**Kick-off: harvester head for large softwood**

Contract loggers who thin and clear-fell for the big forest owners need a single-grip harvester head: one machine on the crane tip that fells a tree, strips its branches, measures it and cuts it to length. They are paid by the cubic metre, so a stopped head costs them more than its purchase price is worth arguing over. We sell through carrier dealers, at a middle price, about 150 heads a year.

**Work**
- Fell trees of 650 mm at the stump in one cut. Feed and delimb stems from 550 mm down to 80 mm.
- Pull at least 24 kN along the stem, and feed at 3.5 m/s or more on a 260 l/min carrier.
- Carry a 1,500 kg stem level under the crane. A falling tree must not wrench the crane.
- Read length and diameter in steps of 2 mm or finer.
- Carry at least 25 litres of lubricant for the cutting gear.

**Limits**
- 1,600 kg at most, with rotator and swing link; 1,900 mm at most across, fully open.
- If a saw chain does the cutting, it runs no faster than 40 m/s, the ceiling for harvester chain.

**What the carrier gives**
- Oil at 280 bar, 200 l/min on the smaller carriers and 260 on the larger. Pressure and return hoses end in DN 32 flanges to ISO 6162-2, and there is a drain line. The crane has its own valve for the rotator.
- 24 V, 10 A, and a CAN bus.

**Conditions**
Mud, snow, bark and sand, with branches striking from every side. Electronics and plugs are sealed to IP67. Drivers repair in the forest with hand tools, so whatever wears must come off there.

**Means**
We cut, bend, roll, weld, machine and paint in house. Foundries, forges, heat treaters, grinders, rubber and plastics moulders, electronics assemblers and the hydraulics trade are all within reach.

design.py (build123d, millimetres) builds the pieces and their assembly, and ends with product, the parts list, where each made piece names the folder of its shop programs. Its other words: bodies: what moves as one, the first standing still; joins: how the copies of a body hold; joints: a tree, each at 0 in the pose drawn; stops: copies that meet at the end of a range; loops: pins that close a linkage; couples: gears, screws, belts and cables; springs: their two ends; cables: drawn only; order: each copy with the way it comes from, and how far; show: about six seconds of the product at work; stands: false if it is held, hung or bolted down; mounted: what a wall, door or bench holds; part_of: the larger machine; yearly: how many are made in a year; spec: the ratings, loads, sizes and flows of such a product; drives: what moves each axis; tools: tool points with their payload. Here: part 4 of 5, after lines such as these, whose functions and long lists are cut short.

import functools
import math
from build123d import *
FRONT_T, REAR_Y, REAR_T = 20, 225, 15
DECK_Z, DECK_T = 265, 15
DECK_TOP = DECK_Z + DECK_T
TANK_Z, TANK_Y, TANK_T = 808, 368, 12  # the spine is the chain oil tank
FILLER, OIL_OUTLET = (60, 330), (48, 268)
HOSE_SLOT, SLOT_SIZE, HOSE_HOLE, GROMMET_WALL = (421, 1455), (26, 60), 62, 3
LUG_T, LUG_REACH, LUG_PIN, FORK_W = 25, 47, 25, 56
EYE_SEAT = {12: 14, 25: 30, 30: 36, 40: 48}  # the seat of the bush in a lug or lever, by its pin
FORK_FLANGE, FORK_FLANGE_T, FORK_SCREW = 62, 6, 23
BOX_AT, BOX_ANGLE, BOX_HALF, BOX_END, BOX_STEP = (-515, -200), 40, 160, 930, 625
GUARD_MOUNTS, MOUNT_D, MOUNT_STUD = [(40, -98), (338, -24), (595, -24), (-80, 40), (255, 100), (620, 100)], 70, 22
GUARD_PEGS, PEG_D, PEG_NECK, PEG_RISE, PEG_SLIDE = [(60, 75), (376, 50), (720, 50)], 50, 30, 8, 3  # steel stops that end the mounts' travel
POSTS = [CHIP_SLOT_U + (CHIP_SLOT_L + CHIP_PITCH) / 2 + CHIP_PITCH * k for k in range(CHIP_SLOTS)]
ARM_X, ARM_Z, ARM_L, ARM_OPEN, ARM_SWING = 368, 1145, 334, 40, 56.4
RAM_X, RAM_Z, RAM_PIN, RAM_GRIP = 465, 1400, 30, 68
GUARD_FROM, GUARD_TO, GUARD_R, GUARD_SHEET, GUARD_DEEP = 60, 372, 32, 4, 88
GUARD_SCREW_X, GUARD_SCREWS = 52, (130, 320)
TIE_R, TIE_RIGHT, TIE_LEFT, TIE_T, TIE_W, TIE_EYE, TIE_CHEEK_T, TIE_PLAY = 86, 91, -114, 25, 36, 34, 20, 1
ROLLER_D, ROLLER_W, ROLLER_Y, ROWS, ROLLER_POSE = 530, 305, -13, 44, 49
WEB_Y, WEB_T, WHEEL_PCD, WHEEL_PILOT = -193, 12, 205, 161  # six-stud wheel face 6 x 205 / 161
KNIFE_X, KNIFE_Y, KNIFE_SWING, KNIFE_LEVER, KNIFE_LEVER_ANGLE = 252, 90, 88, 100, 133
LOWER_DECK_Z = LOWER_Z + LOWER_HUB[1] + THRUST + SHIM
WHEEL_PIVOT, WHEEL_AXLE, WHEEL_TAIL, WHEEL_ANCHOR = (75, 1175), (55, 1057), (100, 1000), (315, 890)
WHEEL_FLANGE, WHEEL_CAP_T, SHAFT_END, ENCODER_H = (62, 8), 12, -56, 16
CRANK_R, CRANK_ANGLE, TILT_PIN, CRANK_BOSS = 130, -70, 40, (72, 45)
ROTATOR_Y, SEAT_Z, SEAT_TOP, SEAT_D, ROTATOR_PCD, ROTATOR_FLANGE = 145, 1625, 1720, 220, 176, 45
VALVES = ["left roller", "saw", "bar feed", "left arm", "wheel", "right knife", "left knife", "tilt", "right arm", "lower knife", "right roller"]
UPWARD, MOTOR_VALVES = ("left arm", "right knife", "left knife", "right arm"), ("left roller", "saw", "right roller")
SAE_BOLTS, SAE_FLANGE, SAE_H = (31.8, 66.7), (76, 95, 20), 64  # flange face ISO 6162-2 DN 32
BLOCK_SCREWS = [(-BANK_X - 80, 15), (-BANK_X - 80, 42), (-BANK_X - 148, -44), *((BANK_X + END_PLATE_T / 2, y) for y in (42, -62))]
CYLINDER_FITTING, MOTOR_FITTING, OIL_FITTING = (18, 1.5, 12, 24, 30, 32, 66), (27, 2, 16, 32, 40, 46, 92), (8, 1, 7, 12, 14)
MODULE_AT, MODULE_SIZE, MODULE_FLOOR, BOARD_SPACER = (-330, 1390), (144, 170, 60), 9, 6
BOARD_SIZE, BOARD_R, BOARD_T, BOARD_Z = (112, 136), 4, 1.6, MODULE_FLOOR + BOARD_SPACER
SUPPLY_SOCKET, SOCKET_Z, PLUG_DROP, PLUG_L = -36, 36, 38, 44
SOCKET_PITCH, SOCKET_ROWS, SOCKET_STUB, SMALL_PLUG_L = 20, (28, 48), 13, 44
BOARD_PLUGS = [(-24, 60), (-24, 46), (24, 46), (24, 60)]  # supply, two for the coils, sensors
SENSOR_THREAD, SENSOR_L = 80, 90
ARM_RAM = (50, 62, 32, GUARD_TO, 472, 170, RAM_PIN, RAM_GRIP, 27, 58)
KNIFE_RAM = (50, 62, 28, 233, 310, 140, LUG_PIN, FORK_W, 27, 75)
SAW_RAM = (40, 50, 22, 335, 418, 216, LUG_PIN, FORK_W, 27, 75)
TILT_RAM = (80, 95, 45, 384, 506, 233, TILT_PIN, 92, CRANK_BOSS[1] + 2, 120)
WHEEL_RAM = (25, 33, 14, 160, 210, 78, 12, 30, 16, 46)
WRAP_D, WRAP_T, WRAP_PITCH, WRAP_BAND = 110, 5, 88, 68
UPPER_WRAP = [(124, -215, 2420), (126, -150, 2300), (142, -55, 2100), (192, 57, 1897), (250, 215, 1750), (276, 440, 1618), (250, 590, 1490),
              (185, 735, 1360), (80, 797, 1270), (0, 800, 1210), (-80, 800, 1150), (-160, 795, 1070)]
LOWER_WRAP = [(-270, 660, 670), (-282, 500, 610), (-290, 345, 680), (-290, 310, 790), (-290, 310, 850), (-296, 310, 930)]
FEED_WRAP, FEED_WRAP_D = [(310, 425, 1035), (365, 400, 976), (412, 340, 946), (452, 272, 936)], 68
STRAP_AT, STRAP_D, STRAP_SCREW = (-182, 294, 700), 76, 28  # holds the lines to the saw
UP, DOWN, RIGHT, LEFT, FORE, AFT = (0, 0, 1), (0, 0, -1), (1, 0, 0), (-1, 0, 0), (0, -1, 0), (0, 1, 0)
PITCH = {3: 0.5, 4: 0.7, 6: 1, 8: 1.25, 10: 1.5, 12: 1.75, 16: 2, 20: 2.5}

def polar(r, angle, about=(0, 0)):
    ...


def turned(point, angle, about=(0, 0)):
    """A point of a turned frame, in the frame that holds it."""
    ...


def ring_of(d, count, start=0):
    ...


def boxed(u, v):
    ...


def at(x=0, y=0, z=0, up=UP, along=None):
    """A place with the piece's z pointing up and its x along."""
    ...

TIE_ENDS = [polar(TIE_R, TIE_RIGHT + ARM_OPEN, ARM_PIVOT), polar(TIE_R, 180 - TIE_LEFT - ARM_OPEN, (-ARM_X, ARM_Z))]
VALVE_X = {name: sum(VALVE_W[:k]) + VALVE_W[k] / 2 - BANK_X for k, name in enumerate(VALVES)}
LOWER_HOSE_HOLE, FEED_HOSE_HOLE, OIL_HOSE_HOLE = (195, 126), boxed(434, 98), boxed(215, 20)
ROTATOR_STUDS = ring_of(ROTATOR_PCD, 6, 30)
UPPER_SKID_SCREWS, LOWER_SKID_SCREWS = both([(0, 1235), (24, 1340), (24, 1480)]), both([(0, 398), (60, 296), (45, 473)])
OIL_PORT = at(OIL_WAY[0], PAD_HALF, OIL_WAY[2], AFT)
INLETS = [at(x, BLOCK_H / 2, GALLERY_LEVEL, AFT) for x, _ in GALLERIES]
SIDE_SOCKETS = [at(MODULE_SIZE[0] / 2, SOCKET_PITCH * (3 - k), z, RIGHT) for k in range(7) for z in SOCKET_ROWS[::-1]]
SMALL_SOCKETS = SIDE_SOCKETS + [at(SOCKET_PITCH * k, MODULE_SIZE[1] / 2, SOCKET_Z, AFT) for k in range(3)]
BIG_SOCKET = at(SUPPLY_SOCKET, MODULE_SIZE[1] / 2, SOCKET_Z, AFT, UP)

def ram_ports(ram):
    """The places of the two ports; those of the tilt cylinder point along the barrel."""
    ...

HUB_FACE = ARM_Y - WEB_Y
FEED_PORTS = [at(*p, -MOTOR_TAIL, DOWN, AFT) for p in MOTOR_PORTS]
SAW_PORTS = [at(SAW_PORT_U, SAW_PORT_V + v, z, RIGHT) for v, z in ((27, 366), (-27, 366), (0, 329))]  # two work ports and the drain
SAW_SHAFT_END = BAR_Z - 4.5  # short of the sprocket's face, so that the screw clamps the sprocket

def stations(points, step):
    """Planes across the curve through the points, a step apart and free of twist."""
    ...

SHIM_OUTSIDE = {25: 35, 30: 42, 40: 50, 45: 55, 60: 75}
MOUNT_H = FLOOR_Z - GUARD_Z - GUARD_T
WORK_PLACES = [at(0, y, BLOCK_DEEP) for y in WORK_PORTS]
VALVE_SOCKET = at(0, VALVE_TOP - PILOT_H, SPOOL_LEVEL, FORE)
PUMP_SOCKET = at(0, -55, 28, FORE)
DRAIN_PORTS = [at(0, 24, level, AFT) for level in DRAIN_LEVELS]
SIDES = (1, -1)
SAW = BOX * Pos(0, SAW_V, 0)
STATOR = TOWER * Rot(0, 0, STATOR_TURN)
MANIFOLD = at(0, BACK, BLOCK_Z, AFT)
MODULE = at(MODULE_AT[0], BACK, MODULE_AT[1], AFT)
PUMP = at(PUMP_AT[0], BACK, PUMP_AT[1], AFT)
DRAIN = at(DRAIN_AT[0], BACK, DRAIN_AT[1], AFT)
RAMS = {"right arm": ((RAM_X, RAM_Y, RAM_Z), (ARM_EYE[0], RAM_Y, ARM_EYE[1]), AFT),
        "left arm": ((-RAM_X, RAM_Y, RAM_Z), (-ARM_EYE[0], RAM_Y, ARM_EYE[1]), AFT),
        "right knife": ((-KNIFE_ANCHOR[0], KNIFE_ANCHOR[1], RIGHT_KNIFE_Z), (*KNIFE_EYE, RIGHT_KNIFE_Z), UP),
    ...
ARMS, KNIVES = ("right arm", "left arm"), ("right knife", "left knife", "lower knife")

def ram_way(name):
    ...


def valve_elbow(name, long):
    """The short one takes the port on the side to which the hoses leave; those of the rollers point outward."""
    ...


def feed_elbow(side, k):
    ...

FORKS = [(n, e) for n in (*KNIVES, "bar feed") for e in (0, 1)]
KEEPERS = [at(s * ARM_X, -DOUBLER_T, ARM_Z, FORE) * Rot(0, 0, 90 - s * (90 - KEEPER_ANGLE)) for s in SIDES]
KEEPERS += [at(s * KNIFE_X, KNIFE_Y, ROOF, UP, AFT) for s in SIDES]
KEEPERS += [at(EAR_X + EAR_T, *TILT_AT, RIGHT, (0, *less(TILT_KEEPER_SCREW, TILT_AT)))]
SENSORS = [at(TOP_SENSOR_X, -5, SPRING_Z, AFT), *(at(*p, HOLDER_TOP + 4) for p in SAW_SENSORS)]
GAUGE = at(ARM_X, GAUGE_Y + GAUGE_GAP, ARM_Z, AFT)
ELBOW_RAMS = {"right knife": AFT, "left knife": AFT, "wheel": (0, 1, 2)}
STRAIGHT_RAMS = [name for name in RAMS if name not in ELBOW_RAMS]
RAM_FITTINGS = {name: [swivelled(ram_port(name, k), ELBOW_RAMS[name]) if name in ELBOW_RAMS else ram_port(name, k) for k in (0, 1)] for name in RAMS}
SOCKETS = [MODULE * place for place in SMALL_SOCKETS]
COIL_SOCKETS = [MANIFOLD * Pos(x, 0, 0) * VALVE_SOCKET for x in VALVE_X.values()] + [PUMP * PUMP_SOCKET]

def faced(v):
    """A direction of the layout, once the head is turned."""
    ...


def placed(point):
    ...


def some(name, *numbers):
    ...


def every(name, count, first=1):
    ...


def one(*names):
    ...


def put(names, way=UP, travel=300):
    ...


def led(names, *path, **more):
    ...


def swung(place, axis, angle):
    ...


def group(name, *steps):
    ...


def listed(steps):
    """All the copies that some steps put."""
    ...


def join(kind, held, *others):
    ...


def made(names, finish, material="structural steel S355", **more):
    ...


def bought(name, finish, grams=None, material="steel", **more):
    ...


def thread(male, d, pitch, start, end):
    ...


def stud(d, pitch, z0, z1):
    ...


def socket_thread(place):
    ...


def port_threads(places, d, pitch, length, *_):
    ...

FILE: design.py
def cylinder(name, sizes, grams, threads=(), base=""):
    """The two parts of a bought cylinder, with their masses."""
    unit = f"hydraulic cylinder {sizes[0]}/{sizes[2]} x {sizes[5]}, 280 bar{base}"
    fork = lambda z: port_threads([at(s * FORK_W / 2, 0, z, (s, 0, 0)) for s in SIDES], 8, PITCH[8], (FORK_W - sizes[8]) / 2) * (sizes[6] == LUG_PIN)
    return {f"{name} cylinder": bought(unit, GREY, grams[0], threads=[*threads, *fork(FORK_SCREW), *port_threads(ram_ports(sizes), *CYLINDER_FITTING)]),
            f"{name} piston rod": bought(unit, "chrome", grams[1], threads=fork(-FORK_SCREW))}


RED, GREY, BLADE, SLATE, DARK, BLACK, STEEL = "#b81f2a paint", "#aaa8a9 paint", "#939196 paint", "#5f5c60 paint", "#3c3d44 paint", "#2e2c31 paint", "zinc steel"
BALL_EYE = ", spherical bearing in the base eye"
CUSHIONED = ", 30 mm end cushions at both ends"  # they brake the swinging head before the buffers and the piston meet their stops
RAM_COPIES = {"right arm": ("Arm", 1), "left arm": ("Arm", 2), "right knife": ("Knife", 1), "left knife": ("Knife", 2), "lower knife": ("Knife", 3),
              "bar feed": ("Saw", 1), "tilt": ("Tilt", 1), "wheel": ("Wheel", 1)}
RAM_PAIRS = {name: [f"{kind} cylinder-{n}", f"{kind} piston rod-{n}"] for name, (kind, n) in RAM_COPIES.items()}
RAM_ENDS = {name: ("frame", name) for name in (*ARMS, *KNIVES, "bar feed")} | {"tilt": ("tilt frame", "frame"), "wheel": ("frame", "wheel arm")}
RAM_UNIONS = {name: every("Short cylinder elbow", 2, len(RAMS) + 2 * n + 1) for n, name in enumerate(ELBOW_RAMS)}
RAM_UNIONS |= {name: every("Cylinder hose fitting", 2, 2 * n + 1) for n, name in enumerate(STRAIGHT_RAMS)}
SAW_UNIONS, DRAIN_UNIONS = [f"Cylinder hose fitting-{2 * len(STRAIGHT_RAMS) + 1}", *every("Motor hose fitting", 2)], every("Cylinder hose fitting", 4, 2 * len(STRAIGHT_RAMS) + 2)
BANK = [f"Motor valve-{MOTOR_VALVES.index(name) + 1}" if name in MOTOR_VALVES else f"Cylinder valve-{list(RAMS).index(name) + 1}" for name in VALVES]
BOX_ALONG, BOX_OUT = (*polar(1, BOX_ANGLE), 0), (*polar(1, BOX_ANGLE - 90), 0)

END_WALLS = one("Right end wall", "Left end wall")
GUSSETS, WALL_RIBS, TANK_WALLS = every("Floor gusset", len(POSTS)), every("Wall rib", len(POSTS)), every("Tank wall", 2)
FRAME_STEPS = [
    put("Saw deck-1"), put("Back wall-1", DOWN, 450), put("Nose wall-1", DOWN, 450), put("Front wall-1"), put("Saw lug-1", DOWN), put("Saw floor-1", DOWN),
    led(GUSSETS, (0, 0, 10), 400 * Vector(BOX_OUT)), led("Floor rib-1", (0, 0, 10), 400 * Vector(BOX_OUT)), put(WALL_RIBS, -Vector(BOX_OUT), 60), put("Box boss-1", LEFT, 60),
    put("Box horn-1", FORE), put("Lid frame-1"), put("Front plate-1", UP, 200), put(every("Spine side", 2), AFT, 400), put("Spine roof-1", AFT), put("Chute-1", AFT),
    put("Shelf-1", AFT), put("Knife boss-1", UP, 400), put("Pocket wall-1", UP, 400), put(every("Post web", 2), UP, 400), put("Knife boss-2"),
    put(every("Knife lug", 2), AFT), put(one("Right pocket cheek", "Left pocket cheek"), UP, 400), put(END_WALLS, UP, 400), put(one("Right cylinder ear", "Left cylinder ear")),
    put("Lower knife lug-1", RIGHT), put("Rear plate-1", AFT, 400), put("Top plate-1"), put("Top boss-1", FORE), put(every("Tilt ear", 2), AFT, 400), put("Tank roof-1", AFT),
    put("Tilt crank-1", AFT, 400), put("Crank boss-1", RIGHT, 45), led(TANK_WALLS, (0, 30, 0), (0, 0, 700)), put("Hose loop-1", LEFT, 20), put("Wheel lug-1", AFT),
    put(every("Knife wall", 2), RIGHT, 400), put("Knife deck-1", RIGHT, 450),
    put(every("Pivot doubler", 2), FORE), put(every("Stop pad", 2), FORE), put("Oval pad-1", UP),
    put(one("Spring bracket", "Knife stop", "Knife rest"))]
TILT_STEPS = [put("Tilt side-1"), put("Tilt belly-1", LEFT), put("Tilt back-1", LEFT), put("Tilt cheek-1", LEFT), put("Tilt cheek-2", LEFT), put("Tilt side-2", LEFT), put("Rotator seat-1", FORE),
              put(some("Tilt boss", 1) + some("Tilt cylinder boss", 1), RIGHT), put(some("Tilt boss", 2) + some("Tilt cylinder boss", 2), LEFT),
              put("Big bush-5", RIGHT), put("Big bush-6", LEFT)]
HOOD_STEPS = [put("Hood-1"), put("Hood side-1", RIGHT), put("Hood side-2", LEFT), put("Hood rim-1", RIGHT), put("Hood rim-2", LEFT)]
MODULE_STEPS = [put("Module case-1"), put(every("Small socket", len(SIDE_SOCKETS)), RIGHT), put(["Panel socket-1", *every("Small socket", 3, len(SIDE_SOCKETS) + 1)], DOWN),
                put(every("Board spacer", 6), AFT), put("Control board-1", AFT), put(every("Board screw", 6), AFT), put("Module gasket-1", AFT), put("Module lid-1", AFT)]
MANIFOLD_STEPS = [put("Manifold-1"), put(every("Valve rod", 3), RIGHT, 60), *(put(valve, RIGHT, 600) for valve in BANK), put("Valve end plate-1", RIGHT), put(every("Valve rod nut", 3), RIGHT),
                  put(every("Main hose fitting", 2), DOWN), put(every("Flange screw", 8), DOWN)]
GUARD_STEPS = [put("Bottom guard-1"), put(every("Guard peg", len(GUARD_PEGS))), put(every("Guard mount", len(GUARD_MOUNTS))), put(every("Guard screw", len(GUARD_MOUNTS)), DOWN)]
SIDE_NAMES = {1: "right", 2: "left"}


def arm_steps(n):
    return [put(f"Arm hub-{n}"), put(f"Arm front-{n}", FORE), put(f"Arm wall-{n}", AFT), put(f"{SIDE_NAMES[n].title()} arm back-1", AFT), put(f"Tie cheek-{n}", AFT),
            put(f"Big bush-{2 * n - 1}", FORE), put([f"Big bush-{2 * n}", f"Eye bush 30-{n}"], AFT), *[put("Sensor arm-1", AFT), put("Encoder magnet-2", AFT)] * (n == 1)]


def feed_unions(n):
    return [*every("Short motor elbow", 2, len(MOTOR_VALVES) + 2 * n - 1), f"Long cylinder elbow-{len(RAMS) + n}"]


def roller_steps(n):
    return [put(f"Roller drum-{n}"), put(f"Roller web-{n}", AFT), put(f"Roller lip-{n}", FORE), put(every("Tooth bar", ROWS, (n - 1) * ROWS + 1), FORE, 320)]


def knife_steps(name, n):
    return [put(f"{name}-1"), put(f"Knife bush-{2 * n - 1}", DOWN), put([f"Knife bush-{2 * n}", f"Eye bush 25-{2 * n}"])]


def kept(pin, n, way, travel):
    return [put(pin, way, travel), group(f"keeper {n}", put(f"Pin keeper-{n}"), put(f"Keeper dowel-{n}", way, 30)), put(f"@keeper {n}", way, 60), put([f"Pin screw-{n}", f"Keeper screw-{n}"], way, 60)]


def forked(numbers, way, *out):
    """Fork pins leave their holes along the way, and then go out; screws and nipples follow them."""
    return [led(some("Fork pin", *numbers), (FORK_W + 1) * Vector(way), *out), led(some("Fork pin screw", *numbers) + some("Pin nipple", *numbers), 20 * Vector(way), *out)]


def clipped(n, way, *out):
    """The nipple, shim and circlip of a 30 mm pin that came from the way; the shim leaves the pin's end, and then goes out."""
    return [put(f"Pin nipple-{len(FORKS) + n}", way, 20), led(f"Shim 30-{n}", -9 * Vector(way), *(out or [-3 * Vector(way)])), put(f"Circlip 30-{n}", -Vector(way), 10)]


def piped(name, way):
    """A cylinder that takes its two fittings before it goes in."""
    return group(f"{name} cylinder", put(RAM_PAIRS[name]), put(RAM_UNIONS[name], way, 40))


def bearing(kind, n):
    return [f"{kind} bearing inner-{n}", f"{kind} bearing outer-{n}"]


RIM_STEPS = [put("Wheel shaft-1"), put("Measuring wheel-1", LEFT), put("Wheel cap-1", RIGHT), put(every("Wheel screw", 3), RIGHT), put(every("Wheel screw nut", 3), LEFT)]
WHEEL_STEPS = [put("Wheel arm-1"), put("Wheel arm tube-1", RIGHT), put(["Small bush-1", "Eye bush 12-2"], RIGHT), put("Small bush-2", LEFT), put(bearing("Wheel", 1), RIGHT),
               group("measuring wheel", *RIM_STEPS), put("@measuring wheel", RIGHT), put("Wheel spacer-1", LEFT), put(bearing("Wheel", 2), LEFT), put("Shaft nut-1", LEFT), put("Encoder magnet-1", LEFT),
               put("Length encoder-1", LEFT), put(every("Encoder screw", 2), LEFT), put(RAM_PAIRS["wheel"], -Vector(ram_way("wheel"))),
               put("Small pin-2", LEFT), put("E-clip-2", DOWN, 30), put(RAM_UNIONS["wheel"], RIGHT, 40)]
HOLDER_STEPS = [put("Bar holder-1"), put("Holder lever-1"), put("Eye bush 25-8"), put(bearing("Saw", 2), DOWN), put(bearing("Saw", 1), DOWN), put("Circlip 100-1", DOWN, 40),
                put("Oil hose fitting-1", -Vector(BOX_OUT), 30), put("Chain tensioner-1", DOWN, 40), put("Tension screw-1", BOX_ALONG, 70),
                put(RAM_PAIRS["bar feed"], (*polar(1, BOX_ANGLE + 30), 0)), put("Fork pin-8", DOWN), put(["Fork pin screw-8", "Pin nipple-8"], DOWN)]


def guard_screws(n, k):
    """Two screws of a cylinder guard: they leave their holes, then go forward."""
    way = (1 - 2 * k) * Vector(ram_way(f"{SIDE_NAMES[n]} arm")).cross(Vector(AFT))
    return led(every("Cylinder guard screw", 2, 4 * n - 3 + 2 * k), 20 * way, (0, -300, 0))


ORDER = [
    group("frame", *FRAME_STEPS), put("@frame"),
    put("Upper skid-1", FORE), put("Lower skid-1", FORE, 400), put(every("Skid screw", len(UPPER_SKID_SCREWS + LOWER_SKID_SCREWS)), FORE),
    put("Knife bush-7", DOWN, 60), put("Knife bush-8"), put("Grease nipple-1", RIGHT), put(one("Filler cap", "Tank gland"), UP, 60), put(every("Tilt buffer", 2)),
    led(some("Eye bush 25", 1, 3), (0, 0, 30), (0, 300, 0)), led("Eye bush 25-5", (0, 0, 30), 500 * Vector(ram_way("lower knife"))), led("Eye bush 25-7", (0, 0, -30), 400 * Vector(BOX_OUT)),
    put("Eye bush 12-1", RIGHT, 30), led("Eye bush 40-1", (50, 0, 0), (0, 200, 0)), put(some("Pocket screw", 1, 2), FORE, 150),
    *(led(f"Pocket screw-{n}", (0, -20, 0), (-25 * s, 0, 0), (0, -200, 0)) for n, s in zip((3, 4), SIDES)),
    led("Ear plate-1", (-8, 0, 0), (0, 0, 100)), put(every("Ear plate screw", 2), LEFT, 40), put(every("Round grommet", 2), UP, 30), put(every("Slot grommet", 2), AFT, 30),
    group("bottom guard", *GUARD_STEPS), put("@bottom guard", DOWN), led(every("Mount nut", len(GUARD_MOUNTS)), (0, 0, 90), 400 * Vector(BOX_OUT)),
    group("measuring unit", *WHEEL_STEPS), led("@measuring unit", (0, 700, 0), turn=swung((0, *WHEEL_PIVOT), RIGHT, 12)), put(every("Shim 25", 2), AFT),
    put("Wheel arm pin-1", RIGHT, 210), put("Shim 25-3", LEFT, 20), put("Circlip 25-1", LEFT, 20), put("Small pin-1", RIGHT, 60), put("E-clip-1", DOWN, 25),
    group("top knife", put("Top knife-1"), put("Top knife pin-1", UP, 220)), put("@top knife", UP, 250), put("Pin cap-2", DOWN, 12), put("Cap screw-2", DOWN, 40),
    put("Knife spring-1", UP, 100), put("Spring bolt-1", AFT, 150), led("Sensor nut-1", (0, 0, 100)), put("Proximity sensor-1", AFT, 120),
    group("tie rod", put("Tie rod-1"), put(some("Eye bush 30", 3, 4), AFT, 40)), put("@tie rod", (TIE_ENDS[1][0] - TIE_ENDS[0][0], 0, TIE_ENDS[1][1] - TIE_ENDS[0][1]), 900),
    *(step for n, s in ((1, 1), (2, -1)) for step in (
        group(f"{SIDE_NAMES[n]} arm", *arm_steps(n)), led(f"@{SIDE_NAMES[n]} arm", (16 * s, 0, 2.5 * (s < 0)), (500 * s, 0, 0)), put(f"Shim 60-{n}", (s, 0, 0), 200), *kept(f"Arm pin-{n}", n, FORE, 300),
        put(f"Tie pin-{n}", AFT, 150), *clipped(4 + n, AFT, (-60, 0, -70) if s > 0 else (120, 0, 0), (0, 0, -300)),
        put([f"Feed motor-{n}", f"Feed motor hub-{n}"], FORE, 300), put(every("Motor screw", 8, 8 * n - 7), FORE, 260), put(feed_unions(n), AFT, 60),
        group(f"{SIDE_NAMES[n]} guard", put(f"Cylinder guard-{n}"), put(f"Guard foot-{n}", FORE)),
        put(RAM_PAIRS[f"{SIDE_NAMES[n]} arm"], (s, 0, 0.9)), put(RAM_UNIONS[f"{SIDE_NAMES[n]} arm"], AFT, 40),
        put(f"Arm cylinder pin-{2 * n - 1}", FORE, 90), *clipped(2 * n - 1, FORE), put(f"Arm cylinder pin-{2 * n}", AFT, 90), *clipped(2 * n, AFT),
        put(f"@{SIDE_NAMES[n]} guard", FORE, 200), guard_screws(n, 0), guard_screws(n, 1))),
    put(every("Sensor spacer", 2), AFT), put("Diameter sensor-1", AFT), put(every("Sensor screw", 2), AFT),
    group("right knife", *knife_steps("Right knife", 1)), led("@right knife", (0, -500, 0), turn=swung((KNIFE_X, KNIFE_Y, 0), UP, -43)),
    group("left knife", *knife_steps("Left knife", 2)), led("@left knife", (0, -500, 0), turn=swung((-KNIFE_X, KNIFE_Y, 0), UP, 43)),
    put(every("Shim 45", 2), FORE, 200), *kept("Knife pin-1", 3, UP, 400), *kept("Knife pin-2", 4, UP, 400),
    piped("right knife", UP), put("@right knife cylinder", AFT, 400), *forked((1, 2), UP, (-15, 0, 0), (0, 300, 0)),
    piped("left knife", UP), put("@left knife cylinder", AFT, 400), *forked((3, 4), UP, (0, 300, 0)),
    piped("lower knife", UP), put("@lower knife cylinder", ram_way("lower knife"), 500), *forked([5], UP, (0, 0, 25), (0, -75, 0), 500 * Vector(ram_way("lower knife"))),
    group("lower knife", *knife_steps("Lower knife", 3)), put("@lower knife", (1, -1, 0), 400), put("Shim 45-3", RIGHT, 150),
    put("Lower knife pin-1", UP, 260), put("Pin nipple-17", UP, 30), put("Pin cap-1", DOWN, 60), put("Cap screw-1", DOWN, 60), *forked([6], UP, (300, 0, 0)),
    group("bar holder", *HOLDER_STEPS), led("@bar holder", 70 * Vector(BOX_OUT), 90 * Vector(BOX_ALONG), 500 * Vector(BOX_OUT)), put("Saw hub-1"), put("Circlip 65-1", DOWN, 20),
    *forked([7], DOWN, 400 * Vector(BOX_OUT)), put(RAM_UNIONS["bar feed"]),
    put(some("Proximity sensor", 2, 3)), put(some("Sensor nut", 2, 3)), put(one("Saw motor", "Saw motor shaft")), put(every("Saw motor screw", 4)), led(SAW_UNIONS, 17 * Vector(BOX_ALONG), (5, 90, 0), (0, 0, 200)),
    led("Drive sprocket-1", (0, 0, -25), 400 * Vector(BOX_OUT)), led(one("Saw bar", "Nose sprocket"), (0, 0, -10), 400 * Vector(BOX_OUT)),
    {"put": ["Saw chain-1"], "in_place": "wound"},
    led(one("Chain catcher", "Bar clamp"), (0, 0, -5), 400 * Vector(BOX_OUT)), put(["Sprocket screw-1", *every("Bar screw", 2)], DOWN, 200),
    led("Saw lid-1", (0, 0, 10), (-700, 0, 0)), put(every("Lid screw", 6), UP, 40), put("Edge grommet-1", AFT, 15),
    group("manifold", *MANIFOLD_STEPS), put("@manifold", AFT), put(every("Manifold screw", len(BLOCK_SCREWS)), AFT),
    *(put(every(f"{reach} motor elbow", len(MOTOR_VALVES)) + every(f"{reach} cylinder elbow", len(RAMS)), AFT) for reach in ("Short", "Long")),
    put(one("Chain oil pump", "Drain collector"), AFT), put(every("Foot screw", 4), AFT), put(DRAIN_UNIONS, DOWN, 40),
    group("module", *MODULE_STEPS), put("@module", AFT), put(every("Module screw", 4), AFT),
    led(["Cable plug-1", *every("Small plug", 3, len(SIDE_SOCKETS) + 1)], (0, 0, -16), (0, 300, 0)), put(every("Small plug", len(SIDE_SOCKETS)), RIGHT, 60),
    put(every("Small plug", len(COIL_SOCKETS), len(SOCKETS) + 1), UP, 60),
    group("hood", *HOOD_STEPS), put("@hood", AFT), put(some("Hood latch", 1, 2), RIGHT), put(some("Hood latch", 3, 4), LEFT), put(every("Latch screw", 4), RIGHT), put(every("Latch screw", 4, 5), LEFT),
    piped("tilt", ram_way("tilt")),
    group("tilt frame", *TILT_STEPS, put("@tilt cylinder", DOWN, 900), put("Tilt cylinder pin-1", RIGHT), put("Pin nipple-15", RIGHT, 20), put("Shim 40-1", LEFT, 20), put("Circlip 40-1", LEFT, 20)),
    put("@tilt frame", (0, 1, 0.3), 900), put(some("Shim 60", 3, 4), DOWN, 100), *kept("Tilt pin-1", 5, RIGHT, 300), put("Pin cap-3", LEFT, 20), put("Cap screw-3", LEFT, 40),
    put("Crank pin-1", RIGHT), put("Pin nipple-16", RIGHT, 20), put("Circlip 40-2", LEFT, 20),
    put(every("Rotator stud", 6)), put(one("Rotator shaft", "Rotator housing", "Swing link", "Link hanger")),
    *(led(f"Rotator nut-{n}", (0, 0, 24), (*p, 0)) for n, p in enumerate(ROTATOR_STUDS, 1)),
    put("Upper hose guard-1", (1, 0.5, 0.5), 600), put("Lower hose guard-1", LEFT, 400),
    {"put": every("Hose clip", 2), "in_place": "opened"}, put("Hose strap-1", AFT, 40), put(every("Hose clip screw", 4), AFT, 20),
    *(step for n in (1, 2) for step in (group(f"{SIDE_NAMES[n]} roller", *roller_steps(n)), put(f"@{SIDE_NAMES[n]} roller", FORE, 400), put(every("Wheel nut", 6, 6 * n - 5), FORE, 200))),
]

BODIES = {
    "crane": ["Link hanger-1"], "swing": ["Swing link-1"], "sway": ["Rotator housing-1"],
    "tilt frame": listed(TILT_STEPS) + one("Rotator shaft", "Upper hose guard", "Hose clip", "Hose clip screw", "Tilt cylinder pin", "Shim 40", "Circlip 40") + ["Pin nipple-15"]
    + every("Rotator stud", 6) + every("Rotator nut", 6),
    **{f"{side} arm": listed(arm_steps(n)) + [f"Feed motor-{n}", f"Tie pin-{n}", *listed(clipped(4 + n, AFT)), *feed_unions(n)] + every("Motor screw", 8, 8 * n - 7) for n, side in SIDE_NAMES.items()},
    **{f"{side} roller": listed(roller_steps(n)) + [f"Feed motor hub-{n}"] + every("Wheel nut", 6, 6 * n - 5) for n, side in SIDE_NAMES.items()},
    **{name: listed(knife_steps(name.capitalize(), n)) for n, name in enumerate(KNIVES, 1)},
    "tie rod": ["Tie rod-1", *some("Eye bush 30", 3, 4)],
    "top knife": one("Top knife", "Top knife pin", "Spring bolt") + ["Pin cap-2", "Cap screw-2"],
    "wheel arm": one("Wheel arm", "Wheel arm tube", "Length encoder") + ["Eye bush 12-2"] + every("Small bush", 2) + every("Wheel bearing outer", 2) + every("Encoder screw", 2),
    "measuring wheel": listed(RIM_STEPS) + one("Shaft nut", "Wheel spacer", "Encoder magnet") + every("Wheel bearing inner", 2),
    "bar feed": one("Bar holder", "Holder lever", "Saw bar", "Saw chain", "Bar clamp", "Chain tensioner", "Tension screw", "Oil hose fitting", "Circlip 100")
    + ["Eye bush 25-8"] + every("Saw bearing outer", 2) + every("Bar screw", 2),
    "saw": one("Saw motor shaft", "Drive sprocket", "Chain catcher", "Sprocket screw"), "bar nose": ["Nose sprocket-1"],
    **{f"{name} {part}": [copy] for name, pair in RAM_PAIRS.items() for part, copy in zip(("barrel", "stroke"), pair)},
}
for name, unions in RAM_UNIONS.items():
    BODIES[f"{name} barrel"] += unions
for n, (name, end) in enumerate(FORKS, 1):
    BODIES[f"{name} {('barrel', 'stroke')[end]}"] += [f"Fork pin-{n}", f"Fork pin screw-{n}", f"Pin nipple-{n}"]
for n, name in enumerate(ARMS, 1):
    BODIES[f"{name} barrel"] += [f"Cylinder guard-{n}", f"Guard foot-{n}", *every("Cylinder guard screw", 4, 4 * n - 3)]
    BODIES[f"{name} stroke"] += [f"Arm cylinder pin-{2 * n}", *listed(clipped(2 * n, AFT))]
BODIES["wheel barrel"] += one("Small pin", "E-clip")
BODIES["wheel stroke"] += ["Small pin-2", "E-clip-2"]
BODIES["tilt stroke"] += ["Crank pin-1", "Pin nipple-16", "Circlip 40-2"]
BODIES["frame"] = [copy for copy in listed(ORDER) if not any(copy in body for body in BODIES.values())]

WELDS = [
    *join("weld", one("Back wall", "Nose wall", "Front wall", "Front plate", "Rear plate", "Tilt crank") + TANK_WALLS + every("Spine side", 2) + every("Tilt ear", 2) + every("Knife wall", 2), "Saw deck-1"),
    *join("weld", one("Back wall", "Front wall", "Box horn", "Box boss"), "Nose wall-1"), *join("weld", one("Saw floor", "Lid frame"), "Back wall-1", "Nose wall-1"),
    *join("weld", "Lid frame-1", "Front wall-1"), *join("weld", "Oval pad-1", "Front wall-1"), *join("weld", "Saw lug-1", "Back wall-1"),
    *join("weld", ["Floor rib-1", *GUSSETS], "Saw floor-1", "Back wall-1"), *join("weld", GUSSETS, "Floor rib-1"), *join("weld", WALL_RIBS, "Back wall-1"),
    *join("weld", every("Guard peg", len(GUARD_PEGS)), "Bottom guard-1"), *join("weld", "Sensor arm-1", "Right arm back-1"),
    *join("weld", every("Spine side", 2) + END_WALLS + one("Shelf", "Top plate", "Knife deck", "Spine roof"), "Front plate-1", "Rear plate-1"),
    *join("weld", one("Spine roof", "Chute", "Shelf"), "Spine side-1", "Spine side-2"), *join("weld", one("Lower knife lug", "Knife deck"), "Spine side-1"),
    *join("weld", every("Knife wall", 2), "Knife deck-1"), *join("weld", one("Lower knife lug", "Tank roof"), "Rear plate-1"),
    *join("weld", one("Pocket wall", "Right pocket cheek", "Left pocket cheek") + END_WALLS + every("Post web", 2), "Shelf-1", "Top plate-1"),
    *join("weld", "Knife boss-1", "Shelf-1"), *join("weld", ["Knife boss-2", "Top boss-1", "Spring bracket-1", "Knife stop-1", "Knife rest-1", "Right cylinder ear-1", "Left cylinder ear-1"], "Top plate-1"),
    *join("weld", every("Knife lug", 2) + every("Knife boss", 2), "Pocket wall-1"), *join("weld", ["Knife lug-2", "Right pocket cheek-1"], "Knife boss-1"), *join("weld", one("Knife lug", "Left pocket cheek"), "Knife boss-2"),
    *join("weld", "Right cylinder ear-1", "Right end wall-1"), *join("weld", "Left cylinder ear-1", "Left end wall-1"),
    *join("weld", every("Pivot doubler", 2) + every("Stop pad", 2) + one("Top boss"), "Front plate-1"),
    *join("weld", one("Rear plate", "Tank roof"), "Tilt ear-1", "Tilt ear-2"), *join("weld", TANK_WALLS, "Tank roof-1", "Tilt crank-1"), *join("weld", "Hose loop-1", "Tilt ear-2"),
    *join("weld", one("Rear plate", "Tank roof", "Crank boss"), "Tilt crank-1"), *join("weld", "Wheel lug-1", "Tank roof-1"),
    *join("weld", one("Tilt back", "Tilt belly"), "Tilt side-1", "Tilt side-2", "Tilt cheek-1", "Tilt cheek-2", "Rotator seat-1"), *join("weld", every("Hood side", 2), "Hood-1"),
    *join("weld", "Holder lever-1", "Bar holder-1"),
    *(weld for n, side in SIDE_NAMES.items() for weld in (
        *join("weld", [f"Tilt boss-{n}", f"Tilt cylinder boss-{n}", "Rotator seat-1"], f"Tilt side-{n}"), *join("weld", f"Tilt cylinder boss-{n}", f"Tilt cheek-{n}"),
        *join("weld", f"Tank wall-{n}", f"Tilt ear-{n}"), *join("weld", f"Tie cheek-{n}", f"Arm hub-{n}"), *join("weld", f"Hood rim-{n}", f"Hood side-{n}"), *join("weld", f"Guard foot-{n}", f"Cylinder guard-{n}"),
        *join("weld", [f"Arm front-{n}", f"{side.title()} arm back-1"], f"Arm hub-{n}", f"Arm wall-{n}"),
        *join("weld", [f"Roller web-{n}", f"Roller lip-{n}", *every("Tooth bar", ROWS, (n - 1) * ROWS + 1)], f"Roller drum-{n}")))]
CLIPS = dict(zip(every("Circlip 30", 6) + every("Circlip 40", 2) + every("E-clip", 2) + one("Circlip 25", "Circlip 65", "Circlip 100"),
                 every("Arm cylinder pin", 4) + every("Tie pin", 2) + one("Tilt cylinder pin", "Crank pin") + every("Small pin", 2) + one("Wheel arm pin", "Saw hub", "Bar holder")))
EYES = dict(zip(every("Eye bush 25", 8) + every("Eye bush 30", 4) + every("Eye bush 12", 2) + one("Eye bush 40"),
                ["Knife lug-1", "Right knife-1", "Knife lug-2", *one("Left knife", "Lower knife lug", "Lower knife", "Saw lug", "Holder lever"), *every("Arm front", 2),
                 *one("Tie rod", "Tie rod", "Wheel lug", "Wheel arm", "Crank boss")]))

FITS = [
    *(fit for n, hub in enumerate(("Arm hub-1", "Arm hub-2"), 1) for fit in join("press", every("Big bush", 2, 2 * n - 1), hub)),
    *(fit for bush, lug in EYES.items() for fit in join("press", bush, lug)), *(fit for n in range(1, len(KEEPERS) + 1) for fit in join("press", f"Keeper dowel-{n}", f"Pin keeper-{n}")),
    *join("press", "Big bush-5", "Tilt boss-1"), *join("press", "Big bush-6", "Tilt boss-2"),
    *(fit for n, hub in enumerate(one("Right knife", "Left knife", "Lower knife", "Top boss"), 1) for fit in join("press", every("Knife bush", 2, 2 * n - 1), hub)),
    *(fit for n in (1, 2) for pin, ear in ((f"Arm cylinder pin-{2 * n - 1}", "Front plate-1"), (f"Arm cylinder pin-{2 * n}", f"Arm piston rod-{n}"), (f"Tie pin-{n}", f"Tie cheek-{n}"))
      for fit in join("press", pin, ear)),
    *join("press", "Tilt cylinder pin-1", "Tilt cylinder boss-1"), *join("press", "Crank pin-1", "Tilt piston rod-1"),
    *join("press", "Top knife pin-1", "Top knife-1"), *join("press", ["Wheel arm tube-1", *every("Wheel bearing outer", 2)], "Wheel arm-1"),
    *join("press", every("Small bush", 2), "Wheel arm tube-1"), *join("press", every("Wheel bearing inner", 2), "Wheel shaft-1"),
    *join("press", every("Saw bearing outer", 2), "Bar holder-1"), *join("press", every("Saw bearing inner", 2), "Saw hub-1"),
    *join("clamp", "Hose clip-1", "Upper hose guard-1"), *join("clamp", "Hose clip-2", "Lower hose guard-1"), *join("clamp", "Edge grommet-1", "Saw lid-1"),
    *join("snap", "Round grommet-1", "Saw deck-1"), *join("snap", "Round grommet-2", "Knife deck-1"), *join("snap", every("Slot grommet", 2), "Rear plate-1"),
    *(fit for clip, pin in CLIPS.items() for fit in join("snap", clip, pin))]


def cable(d, *way):
    """The way lists a body's name, then its points; a point is a place, or a place and the cable's direction there."""
    stops = []
    for item in way:
        if isinstance(item, str):
            body = item
        else:
            stops.append((body, *(map(Vector, item) if len(item) == 2 else (Vector(item), None))))
    heading = lambda k: (stops[k + 1][1] - stops[k][1]).normalized() + (stops[k][1] - stops[k - 1][1]).normalized()
    return {"d": d, "finish": "black rubber", "through": [[body, placed(p), faced((v or heading(k)).normalized())] for k, (body, p, v) in enumerate(stops)]}


def port(place, x, y, z, way=DOWN):
    """A point of a placed piece, and a direction in its axes."""
    plane = Plane(place)
    return tuple(plane.from_local_coords((x, y, z))), tuple(plane.from_local_coords(way) - plane.origin)


def outlet(place, fitting, elbow=None):
    """Where a hose leaves its fitting, and the way; elbow is 0 for a short one and 1 for a long one."""
    return port(place, 0, 0, fitting[4], UP) if elbow is None else port(place, fitting[4] + 4, 0, fitting[5 + elbow], RIGHT)


def inlet(end):
    return end[0], tuple(-c for c in end[1])


def ahead(end, distance):
    return tuple(Vector(end[0]) + Vector(end[1]) * distance), end[1]


def valve_end(name, k):
    return outlet(valve_elbow(name, k), MOTOR_FITTING if name in MOTOR_VALVES else CYLINDER_FITTING, k)


def ram_end(name, k):
    return inlet(outlet(RAM_FITTINGS[name][k], CYLINDER_FITTING, 0 if name in ELBOW_RAMS else None))


def drain_end(k):
    return inlet(outlet(DRAIN * DRAIN_PORTS[k], CYLINDER_FITTING))


def plug_end(socket):
    return port(socket, 0, 0, SMALL_PLUG_L, UP)


def strapped(x, y, way=DOWN):
    return (STRAP_AT[0] + x, STRAP_AT[1] + y, STRAP_AT[2]), way


def bundle():
    """The places across the main bundle: in the upper guard, at the bend, and in the lower guard. It twists a little from each to the next."""
    upper, lower, side, places = stations(UPPER_WRAP, 110), stations(LOWER_WRAP, 110), Vector(RIGHT), []
    for k, plane in enumerate([*upper, Plane(BUNDLE_BEND, z_dir=lower[0].origin - upper[-1].origin), *lower]):
        side = (side - plane.z_dir * side.dot(plane.z_dir)).normalized()
        places.append(Plane(plane.origin, side, plane.z_dir).location * Rot(0, 0, BUNDLE_TWIST * k))
    return places[:len(upper)], places[len(upper):]


def crane_line(d, x, y, *end):
    """One line of the main bundle, from the hanger through both guards; x and y are its place in the bundle."""
    upper, lower = ([port(place, x, y, 0, UP) for place in places] for places in bundle())
    return cable(d, "crane", port(STATOR, x, -150, 2670 + y, FORE), "tilt frame", (112 + x, -190 - y * 0.7, 2610 + y * 0.7), *upper, "frame", *lower, *end)


def sleeved(side, x=0, y=0):
    """The way through the sleeve round a feed motor's hoses, from the valves on; x and y are the place in it."""
    mirrored = lambda v: (side * v[0], *v[1:])
    return [tuple(map(mirrored, port(plane.location * Rot(0, 0, 30 * k), x, y, 0, UP))) for k, plane in enumerate(stations(FEED_WRAP, 90))]


def coil_lead(n):
    """It runs level from the module to the valve's or the pump's plug, and drops into it."""
    start, end = plug_end(SOCKETS[n]), inlet(plug_end(COIL_SOCKETS[n]))
    (x0, y0, z0), (x, y, z) = start[0], end[0]
    level = [((x - 60, y0, z0), RIGHT)] * (x - x0 > 100)
    loop = [((x + 44, y - 12, z0 + 32), UP), ((x + 22, y, z + 44), LEFT)] * (n == 0) + [(x - 16, y - 10, z + 26)] * (0 < n and z0 < z + 20)
    return cable(5, "frame", start, *level, *loop, end)


def in_box(u, v, z):
    return *boxed(u, v), z


BUNDLE_BEND, BUNDLE_TWIST = (-240, 780, 860), 1.6
FEED_LANES, DRAIN_LANE = [(0, 15), (0, -15)], (-24, 0)
# The hoses to the tilt and wheel cylinders hang free between their fittings, in bows that their joints take up
TILT_BOWS = [[(54, 392, 1084), (-76, 392, 930)], [(68, 420, 1130), (-106, 446, 970)]]
TILT_LANES = [[(58, 472, 844), (77, 570, 930)], [(28, 466, 856), (77, 576, 992)]]  # over the tilt boss, and outside the crank pin's head
WHEEL_BOWS = [(-18, 372, 1030), (-54, 368, 1024)]

# Oil: 280 bar from the carrier by the pressure and return hoses, DN 32, and the drain; 200 l/min work the head, and 260 give the full feed of 4.2 m/s.
# Each valve feeds its cylinder or motor by two hoses; those of the motors are DN 20, with 7 m/s to a roller and 8.5 m/s to the saw for the second of a cut.
# A cylinder's valve sets its pressure, so that arms, knives and wheel follow the stem and the tilt can float.
# Chain oil: from the tank's lowest corner, upright or level, through the pump and the bar holder's groove to the bar.
# The rotator's two hoses come from a valve on the crane.
# 24 V, 10 A from the carrier, behind its fuse, stop button and door switch, with CAN, by the supply cable to the module's M23 socket.
# The stop button cuts this rail: all coils drop, and the spools close.
# 24 V, 0.8 A to each of the eleven valves and the chain oil pump, ten at most at once, each by its own lead from its own M12 socket.
# A coil draws current only through two switches: a short-circuit-proof one with PWM on its plus side, and a MOSFET over a shunt, by which the current is regulated.
# 24 V, 0.5 A to five M12 sockets: top knife, bar home and bar end sensors, diameter sensor and length encoder, whose signals go to the board's inputs.
# 5 V, 0.2 A from the board's step-down converter: controller, CAN controller and transceiver.
CABLES = [
    *(crane_line(46, x, 0, inlet(port(MANIFOLD * place, 0, 0, SAE_H, UP))) for x, place in zip((24, -24), INLETS)),
    crane_line(20, 0, 34, (-385, 362, 1040), drain_end(2)),
    crane_line(14, 0, -34, ((-312, 290, 1000), (-0.2, 0.8, 1)), (-322, 352, 1065), ((-366, 385, 1190), UP), inlet(port(MODULE * BIG_SOCKET, PLUG_L, 0, PLUG_DROP, RIGHT))),
    cable(WRAP_D - 2 * WRAP_T, "tilt frame", port(bundle()[0][-1], 0, 0, 0, UP), "frame", *(port(place, 0, 0, 0, UP) for place in bundle()[1][:2])),
    *(cable(FEED_WRAP_D, "frame", *sleeved(s)) for s in SIDES),
    *(cable(14, "crane", port(STATOR, x, 62, 2540, (0, 1, -0.6)), port(STATOR, x, 125, 2380), "sway", port(STATOR, x, 182, 2100), port(STATOR, x, 110, 2008, FORE)) for x in (-20, 20)),
    *(cable(16, "frame", valve_end(name, k), (VALVE_X[name] + s * 70, 378 + 30 * k, 1390 + 25 * k), ((s * 345, 360 + 10 * k, 1440 + 18 * k), (s, -0.2, 0)), ((s * HOSE_SLOT[0], 278, 1440 + 18 * k), FORE),
            ((s * HOSE_SLOT[0], REAR_Y + 8, 1440 + 18 * k), FORE), f"{name} barrel", ram_end(name, 1 - k))
      for s, name in zip(SIDES, ARMS) for k in (0, 1)),
    *(cable(14, "frame", valve_end("right knife", k), ((VALVE_X["right knife"], 378 + 34 * k, 1390), UP), "right knife barrel", ahead(ram_end("right knife", 1 - k), -90), ram_end("right knife", 1 - k)) for k in (0, 1)),
    *(cable(14, "frame", valve_end("left knife", k), *[((34, 412, 1262), (-0.2, -0.2, 1))] * k, ((VALVE_X["left knife"] + 20 - 40 * k, 312, 1326), (0, -1, 0.2)), "left knife barrel", ram_end("left knife", k)) for k in (0, 1)),
    *(cable(14, "frame", valve_end("lower knife", k), (178, 340 + 22 * k, 900), (190 + 18 * k, 305, 680), ((194 + 18 * k, 226, 556), (0, -1, -0.4)),
            ((*turned((20 * k - 10, 0), -43, LOWER_HOSE_HOLE), LOWER_DECK_Z + 4), DOWN), "lower knife barrel", ram_end("lower knife", k)) for k in (0, 1)),
    *(cable(10, "frame", valve_end("wheel", k), WHEEL_BOWS[k], "wheel barrel", ram_end("wheel", 1 - k)) for k in (0, 1)),
    *(cable(18, "frame", valve_end("tilt", k), *TILT_BOWS[k], "tilt frame", *TILT_LANES[k], "tilt barrel", ahead(ram_end("tilt", 1 - k), -180), ram_end("tilt", 1 - k)) for k in (0, 1)),
    *(cable(28, "frame", valve_end(f"{side} roller", k), *sleeved(s, *FEED_LANES[k])[:-1], f"{side} arm", inlet(outlet(feed_elbow(s, k if s > 0 else 1 - k), MOTOR_FITTING, 0)))
      for s, side in zip(SIDES, ("right", "left")) for k in (0, 1)),
    cable(14, "frame", inlet(drain_end(3)), (-375, 430, 1090), ((-200, 463, 1100), RIGHT), ((130, 455, 1090), RIGHT), *sleeved(1, *DRAIN_LANE), "right arm", inlet(outlet(feed_elbow(1, 2), CYLINDER_FITTING, 1))),
    cable(14, "left arm", outlet(feed_elbow(-1, 2), CYLINDER_FITTING, 1), (-550, 180, 905), "frame", (-380, 225, 1020), (-410, 275, 1105), drain_end(0)),
    *(cable(28, "frame", valve_end("saw", k), (-170 + 6 * k, 330 + 42 * k, 900), strapped(6 + 10 * k, 31 * k - 19), (-184 + 26 * k, 246 + 24 * k, 430),
            (-212 + 36 * k, 125 + 10 * k, 350), port(SAW, 200, 45 - 44 * k, 364, (-1, -0.3 - 0.1 * k, 0)), inlet(outlet(SAW * SAW_PORTS[k], MOTOR_FITTING))) for k in (0, 1)),
    cable(12, "frame", outlet(SAW * SAW_PORTS[2], CYLINDER_FITTING), in_box(330, 10, 318), (-186, 186, 322), (-183, 238, 358), (-191, 277, 470), strapped(-10, 4, UP), (-212, 290, 900), (-240, 256, 990),
          (-395, 258, 1040), drain_end(1)),
    *(cable(14, "frame", valve_end("bar feed", k), *[ahead(valve_end("bar feed", k), 70)] * k, (-128 - 6 * k, 312 + 26 * k, 1040 - 16 * k), (-190 - 6 * k, 276 + 18 * k, 900), strapped(-15 - 11 * k, 12 * k - 22), (-204 - 14 * k, 226 + 4 * k, 430), "bar feed barrel",
            ram_end("bar feed", k)) for k in (0, 1)),
    cable(12, "frame", ((0, FRONT_T + 14, DECK_TOP + 8), (0, 1, 1)), (40, REAR_Y, 560), ((*OIL_OUTLET, TANK_Z - 20), UP), ((*OIL_OUTLET, TANK_Z + 40), UP), (70, 290, 1000), (200, 300, 1070), (298, 290, 1160), port(PUMP, -12, 55, 28, FORE)),
    cable(8, "frame", port(PUMP, 12, 55, 28, AFT), (315, 310, 1150), (100, 335, 1070), (-150, 300, 1050), (-208, 330, 850), strapped(-27, 8), (-226, 246, 480), ((-228, 212, 416), (0, -0.2, -1)), in_box(340, 110, 345),
          in_box(240, 50, 330), ((*OIL_HOSE_HOLE, DECK_Z + 8), DOWN), "bar feed", inlet(outlet(SAW * OIL_PORT, OIL_FITTING))),
    *(coil_lead(n) for n in range(len(COIL_SOCKETS))),
    cable(5, "frame", plug_end(SOCKETS[12]), ((200, 288, 1450), RIGHT), ((360, 310, 1476), RIGHT), ((HOSE_SLOT[0], 270, 1475), FORE),
          ((HOSE_SLOT[0], 220, 1475), FORE), ((485, 190, 1530), UP), port(SENSORS[0], 0, 0, SENSOR_L + 30), port(SENSORS[0], 0, 0, SENSOR_L)),
    cable(5, "frame", plug_end(SOCKETS[13]), ((200, 268, 1450), RIGHT), ((310, 250, 1470), RIGHT), ((ARM_X + 10, 258, 1380), DOWN), port(GAUGE, 0, -29, ENCODER_H / 2, AFT)),
    *(cable(5, "frame", plug_end(SOCKETS[14 + k]), ((-320 + 20 * k, 330, 1245), AFT), (-275 + 10 * k, 366, 1190), (-225, 350 + 8 * k, 1000), (-196, 345 + 8 * k, 850), strapped(-4 - 10 * k, 23), (-186 - 8 * k, 274 - 6 * k, 440),
            (-200 - 8 * k, 236, 384), in_box(330, 76 + 8 * k, 386), *[in_box(20, 60, 388)] * (1 - k), port(SENSORS[1 + k], 20, 20, SENSOR_L + 52, (-1, -1, -0.3)), port(SENSORS[1 + k], 0, 0, SENSOR_L)) for k in (0, 1)),
    cable(5, "frame", plug_end(SOCKETS[16]), ((-280, 330, 1245), AFT), (-250, 366, 1190), (-200, 340, 1075), (-95, 300, 1060), ((-66, 220, 1050), FORE), "wheel arm", ((-66, WHEEL_AXLE[0] + 22, WHEEL_AXLE[1]), FORE)),
    *(cable(3, "frame", port(MODULE * socket, 0, 0, -10), *[port(MODULE, 44, socket.position.Y + 3, SOCKET_ROWS[1] - 8)[0]] * (socket.position.Y < 40),
            port(MODULE, *BOARD_PLUGS[k], BOARD_Z + BOARD_T))
      for socket, k in zip([BIG_SOCKET, *SMALL_SOCKETS], [0] + [1] * 6 + [2] * 6 + [3] * 5)),
]

product = {
    "name": "Forestry harvester head",
    "yearly": 150,
    "pieces": {
        # Plate is S355, and wear steel where the stem slides; 42CrMo4 bar is bought quenched and tempered, and the knives are heat treated after casting
        **made("Rear plate, Spine side, Saw deck, Shelf, Top plate, Right end wall, Left end wall, Pocket wall, Right pocket cheek, Left pocket cheek, Post web, Right cylinder ear, Left cylinder ear, "
               "Knife lug, Lower knife lug, Saw lug, Spine roof, Tank roof, Tank wall, Tilt ear, Tilt crank, Wheel lug, Spring bracket, Knife stop, Knife boss, Back wall, "
               "Saw floor, Lid frame, Saw lid, Bottom guard, Crank boss, Knife rest, Floor rib, Floor gusset, Wall rib, Box boss, Guard peg, Ear plate, Hose loop", RED),
        **made("Front plate, Pivot doubler, Stop pad, Oval pad, Chute, Knife wall, Knife deck, Top boss, Nose wall, Front wall, Box horn, Pin keeper, Wheel cap, "
               "Wheel arm, Bar holder, Holder lever, Roller lip", SLATE),
        **made("Arm hub, Arm front, Arm wall, Right arm back, Left arm back, Tie rod, Tie cheek, Cylinder guard, Guard foot, Tilt side, Tilt back, Tilt belly, Tilt cheek, Tilt boss, "
               "Tilt cylinder boss, Hood rim, Wheel arm tube, Sensor arm", GREY),
        **made("Hood, Hood side", GREY, "mild steel S235"),
        **made("Rotator seat", GREY, threads=[thread(False, 16, 2, (*p, SEAT_TOP - SEAT_Z), (*p, SEAT_TOP - SEAT_Z - 28)) for p in ROTATOR_STUDS]),
        **made("Roller drum", SLATE, inside=BLACK), **made("Roller web", BLACK), **made("Tooth bar", BLADE, "wear steel 450 HB"), **made("Upper skid, Lower skid", SLATE, "wear steel 450 HB"),
        **made("Right knife, Left knife, Lower knife, Top knife", BLADE, "alloy steel 42CrMo4"),
        **made("Arm pin, Tilt pin, Knife pin, Lower knife pin, Top knife pin, Fork pin, Arm cylinder pin, Tie pin, Crank pin, Tilt cylinder pin, Wheel arm pin, Small pin, Wheel shaft, Saw hub, Chain tensioner",
               "blackened steel", "alloy steel 42CrMo4"),
        **made("Pin cap, Bar clamp, Chain catcher", STEEL), **made("Measuring wheel", "steel", "alloy steel 42CrMo4"),
        **made("Manifold", "blackened steel", "ductile iron"), **made("Module case, Module lid", "aluminium", "aluminium 6061-T6"),
        **made("Module gasket", "black rubber", "foam"), **made("Control board", "green", "FR4"),
        "Knife spring": {"folder": "knife_spring", "material": "spring steel", "finish": "blackened steel"},
        **cylinder("Arm", ARM_RAM, (5800, 3500), threads=[thread(False, 10, 1.5, (GUARD_SCREW_X, s * GUARD_R, z), (GUARD_SCREW_X, s * (GUARD_R - 16), z)) for s in SIDES for z in GUARD_SCREWS],
                   base=BALL_EYE),
        **cylinder("Knife", KNIFE_RAM, (3300, 1800)), **cylinder("Saw", SAW_RAM, (3100, 1700)), **cylinder("Tilt", TILT_RAM, (11500, 7000), base=CUSHIONED + BALL_EYE), **cylinder("Wheel", WHEEL_RAM, (600, 280)),
        "Feed motor": bought(FEED := "radial piston wheel motor 857 cc, 280 bar", BLACK, 56000,
                             threads=port_threads(FEED_PORTS[:2], *MOTOR_FITTING) + port_threads(FEED_PORTS[2:], *CYLINDER_FITTING)),
        "Feed motor hub": bought(FEED, BLACK, 19000, threads=[thread(True, 20, 2.5, (*p, HUB_FACE + 40), (*p, HUB_FACE)) for p in ring_of(WHEEL_PCD, 6)]),
        "Saw motor": bought(SAWING := "bent-axis piston saw motor 19 cc, 280 bar", BLACK, 9000,
                            threads=port_threads(SAW_PORTS[:2], *MOTOR_FITTING) + port_threads(SAW_PORTS[2:], *CYLINDER_FITTING)),
        "Saw motor shaft": bought(SAWING, "steel", 480, threads=[thread(False, 10, 1.5, (0, 0, SAW_SHAFT_END), (0, 0, SAW_SHAFT_END + 22))]),
        "Drive sprocket": bought("saw sprocket .404 inch, 13 teeth", "steel"),
        "Saw bar": bought(BAR := "harvester saw bar 820 mm, .404 inch, 2.0 gauge, sprocket nose", "#1468b4 paint"), "Nose sprocket": bought(BAR, "steel"),
        "Saw chain": bought("harvester saw chain .404 inch, 2.0 gauge", "blackened steel", 700),
        "Rotator shaft": bought(ROTATOR := "vane motor rotator 16 t, 2900 Nm, with swing damper link", DARK, 24000), "Rotator housing": bought(ROTATOR, DARK, 36000),
        "Swing link": bought(ROTATOR, DARK, 20000), "Link hanger": bought(ROTATOR, DARK, 28000),
        "Upper hose guard": bought("spiral hose guard 110, 2.6 m", "#4a484e plastic", material="HDPE"),
        "Lower hose guard": bought("spiral hose guard 110, 0.5 m", "#4a484e plastic", material="HDPE"),
        **{name: bought(f"flanged bronze bush {size}, graphite plugged", "bronze", material="bronze") for name, size in (("Big bush", "60 x 65 x 40"), ("Knife bush", "45 x 50 x 40"), ("Small bush", "25 x 28 x 25"))},
        **{f"Circlip {d}": bought(f"circlip DIN 471 {d}", "blackened steel", material="spring steel", flexible=True) for d in (25, 30, 40, 65)},
        "Circlip 100": bought("circlip DIN 472 100", "blackened steel", material="spring steel", flexible=True),
        **{f"Eye bush {d}": bought(f"hardened steel bush {d} x {EYE_SEAT[d]} x {length} with grease groove", "steel") for d, length in ((LUG_PIN, LUG_T), (RAM_PIN, TIE_T), (TILT_PIN, CRANK_BOSS[1]))},
        "Eye bush 12": bought("steel-backed PTFE bush 12 x 14 x 15", "steel"),
        **{f"Shim {d}": bought(f"shim rings DIN 988 {d} x {outside}", "steel") for d, outside in SHIM_OUTSIDE.items()},
        "Wheel bearing inner": bought("ball bearing 6205-2RS", "steel"), "Wheel bearing outer": bought("ball bearing 6205-2RS", "steel"), "Wheel spacer": bought("bearing spacer 25 x 32 x 14", "steel"),
        "Shaft nut": bought("thin nut ISO 8675 M20 x 1.5", STEEL, threads=[thread(False, 20, 1.5, (0, 0, 0), (0, 0, 10))]),
        "Saw bearing inner": bought("ball bearing 6013-2RS", "steel"), "Saw bearing outer": bought("ball bearing 6013-2RS", "steel"),
        "Guard mount": bought("rubber mount 70 x 35, M10 stud and socket", "black rubber", 340,
                              threads=stud(10, 1.5, MOUNT_H + MOUNT_STUD, MOUNT_H) + [thread(False, 10, 1.5, (0, 0, 0), (0, 0, 18))]),
        "Tilt buffer": bought("rubber buffer 60 x 88, M12 stud", "black rubber", 300, "rubber", threads=stud(12, 1.75, 0, -14)),
        "Proximity sensor": bought("analogue inductive sensor M18 x 1, 24 V, 0 to 10 V over 8 mm, with lead, IP67", "brass", 80, "brass", threads=stud(18, 1, 0, SENSOR_THREAD)),
        "Sensor nut": bought("lock nut M18 x 1", "brass", material="brass", threads=[thread(False, 18, 1, (0, 0, 0), (0, 0, 4))]),
        "Length encoder": bought("magnetic quadrature encoder 24 V, 512 pulses, with lead, IP67", "black plastic", 120, "PA6"),
        "Diameter sensor": bought("magnetic angle sensor 24 V, 0 to 10 V over 60 degrees, 0.1 degree, with lead, IP67", "black plastic", 130, "PA6"),
        "Sensor spacer": bought("spacer sleeve 6.6 x 12 x 20", STEEL),
        "Encoder magnet": bought("magnet screw M6 for the encoder", STEEL, threads=stud(6, 1, 0, -6)),
        "Motor valve": bought("pilot-operated proportional spool valve section, 350 bar, compensated, with fixed spool stops at 160 l/min, shock and suction valves, two pilot coils 24 V 0.8 A, M12 socket", BLACK, 6000,
                              threads=port_threads(WORK_PLACES, *MOTOR_FITTING) + socket_thread(VALVE_SOCKET)),
        "Cylinder valve": bought("pilot-operated proportional spool valve section, 350 bar, 60 l/min, pressure reducing and relieving, two pilot coils 24 V 0.8 A, M12 socket", BLACK, 4500,
                                 threads=port_threads(WORK_PLACES, *CYLINDER_FITTING) + socket_thread(VALVE_SOCKET)),
        "Valve end plate": bought("end plate of the valve bank, with the pilot oil supply", BLACK, 2900),  # each section brings the O-rings for its left face
        **{name: bought(f"hose {kind} ISO 6149, M{fitting[0]} x {fitting[1]}, with O-ring", STEEL, threads=stud(*fitting[:2], 0, -fitting[2])) for name, kind, fitting in (
            ("Cylinder hose fitting", "adapter", CYLINDER_FITTING), ("Short cylinder elbow", "swivel elbow", CYLINDER_FITTING), ("Long cylinder elbow", "long swivel elbow", CYLINDER_FITTING),
            ("Motor hose fitting", "adapter", MOTOR_FITTING), ("Short motor elbow", "swivel elbow", MOTOR_FITTING), ("Long motor elbow", "long swivel elbow", MOTOR_FITTING))},
        "Main hose fitting": bought("hose flange ISO 6162-2 DN 32, 420 bar, with O-ring", STEEL),
        "Oil hose fitting": bought("hose adapter M8 x 1", STEEL, threads=stud(8, 1, 0, -7)),
        "Tank gland": bought("sealing gland M20 x 1.5 for a 12 mm hose", "brass", material="brass", threads=stud(20, 1.5, 0, -TANK_T)),
        **{f"{kind} grommet": bought(f"rubber grommet for a hole {size} in 15 mm plate", "black rubber", material="rubber") for kind, size in (("Round", "62"), ("Slot", "26 x 60"))},
        "Edge grommet": bought("clip-on edge grommet strip for 6 mm plate, 120 long", "black rubber", material="rubber"),
        "Filler cap": bought("filler cap with breather M24 x 1.5", "black plastic", 60, "PA6", threads=stud(24, 1.5, 0, -12)),
        "Grease nipple": bought("grease nipple M10 x 1 in a guard cup", STEEL, threads=stud(10, 1, 0, -8)),
        "Pin nipple": bought("grease nipple DIN 71412 M10 x 1", STEEL, threads=stud(10, 1, 0, -6)),
        "Chain oil pump": bought("solenoid dosing pump for chain oil, 24 V 0.8 A, M12 socket", BLACK, 1600, threads=socket_thread(PUMP_SOCKET)),
        "Drain collector": bought("hydraulic distributor block, four ports M18 x 1.5", STEEL, 1700, threads=port_threads(DRAIN_PORTS, *CYLINDER_FITTING)),
        "Small socket": bought("keyed panel socket M12, four poles, with O-ring and flying leads, IP67", "chrome", 12, "brass", threads=stud(12, 1, 0, -10) + socket_thread(at())),
        "Small plug": bought("keyed plug M12, four poles, moulded onto its lead, IP67", "black plastic", 15, "brass", threads=[thread(False, 12, 1, (0, 0, 5), (0, 0, SOCKET_STUB))]),
        "Board spacer": bought("hexagon spacer M3 x 6, stud and socket", "brass", material="brass",
                               threads=stud(3, 0.5, 0, -5) + [thread(False, 3, 0.5, (0, 0, BOARD_SPACER), (0, 0, BOARD_SPACER - 5))]),
        "Panel socket": bought("keyed panel socket M23, six poles, M20 x 1.5 thread with O-ring, IP67", "chrome", 45, "brass", threads=stud(20, 1.5, 0, -10) + stud(23, 1, 22, 8)),
        "Cable plug": bought("keyed angle plug M23 with cable gland, IP67", "chrome", 110, "brass", threads=[thread(False, 23, 1, (0, 0, 8), (0, 0, 22))]),
        "Hose clip": bought("rubber hose clip 110, one foot with a steel sleeve", "black rubber", material="rubber"),
        "Hose strap": bought("rubber hose strap 76, two feet with steel sleeves", "black rubber", material="rubber"),
        "Hood latch": bought("over-centre toggle latch 180", STEEL, 420),
        # Screws from M8 up are class 10.9, and all screws and nuts are set with thread locker
        **{name: {"bought": size, "finish": "blackened steel"} for name, size in {
            "Wheel nut": "ISO4032 M20", "Lid screw": "ISO4017 M8x16", "Pocket screw": "ISO4017 M8x10", "Pin screw": "ISO4017 M12x25", "Keeper screw": "ISO4017 M12x20"}.items()},
        **{name: {"bought": size} for name, size in {
            "Skid screw": "ISO10642 M8x16", "Guard screw": "ISO10642 M10x25", "Cylinder guard screw": "ISO4017 M10x16", "Hose clip screw": "ISO4017 M8x16", "Motor screw": "ISO4762 M16x45",
            "Cap screw": "ISO10642 M12x35", "Spring bolt": "ISO4762 M16x130", "Fork pin screw": "ISO4017 M8x16", "Keeper dowel": "ISO2338 8x16", "Ear plate screw": "ISO4017 M8x16",
            "Mount nut": "ISO4032 M10", "Sensor screw": "ISO4762 M6x35", "Wheel screw nut": "ISO4032 M8", "Wheel screw": "ISO4762 M8x40", "Encoder screw": "ISO4762 M4x10", "E-clip": "DIN6799 9",
            "Saw motor screw": "ISO4762 M12x40", "Sprocket screw": "ISO4017 M10x20", "Bar screw": "ISO4017 M12x35", "Tension screw": "ISO4762 M8x50",
            "Manifold screw": "ISO4762 M10x120", "Flange screw": "ISO4762 M12x40", "Valve rod": "ROD M12x540", "Valve rod nut": "ISO4032 M12",
            "Foot screw": "ISO4762 M8x20", "Board screw": "ISO4762 M3x6", "Module screw": "ISO4762 M6x75", "Latch screw": "ISO4762 M6x10", "Rotator stud": "ROD M16x90",
            "Rotator nut": "ISO4032 M16"}.items()},
    },
    "bodies": BODIES,
    "joins": WELDS + FITS,  # all welds are MAG fillets, and those round the chain oil tank are oil-tight
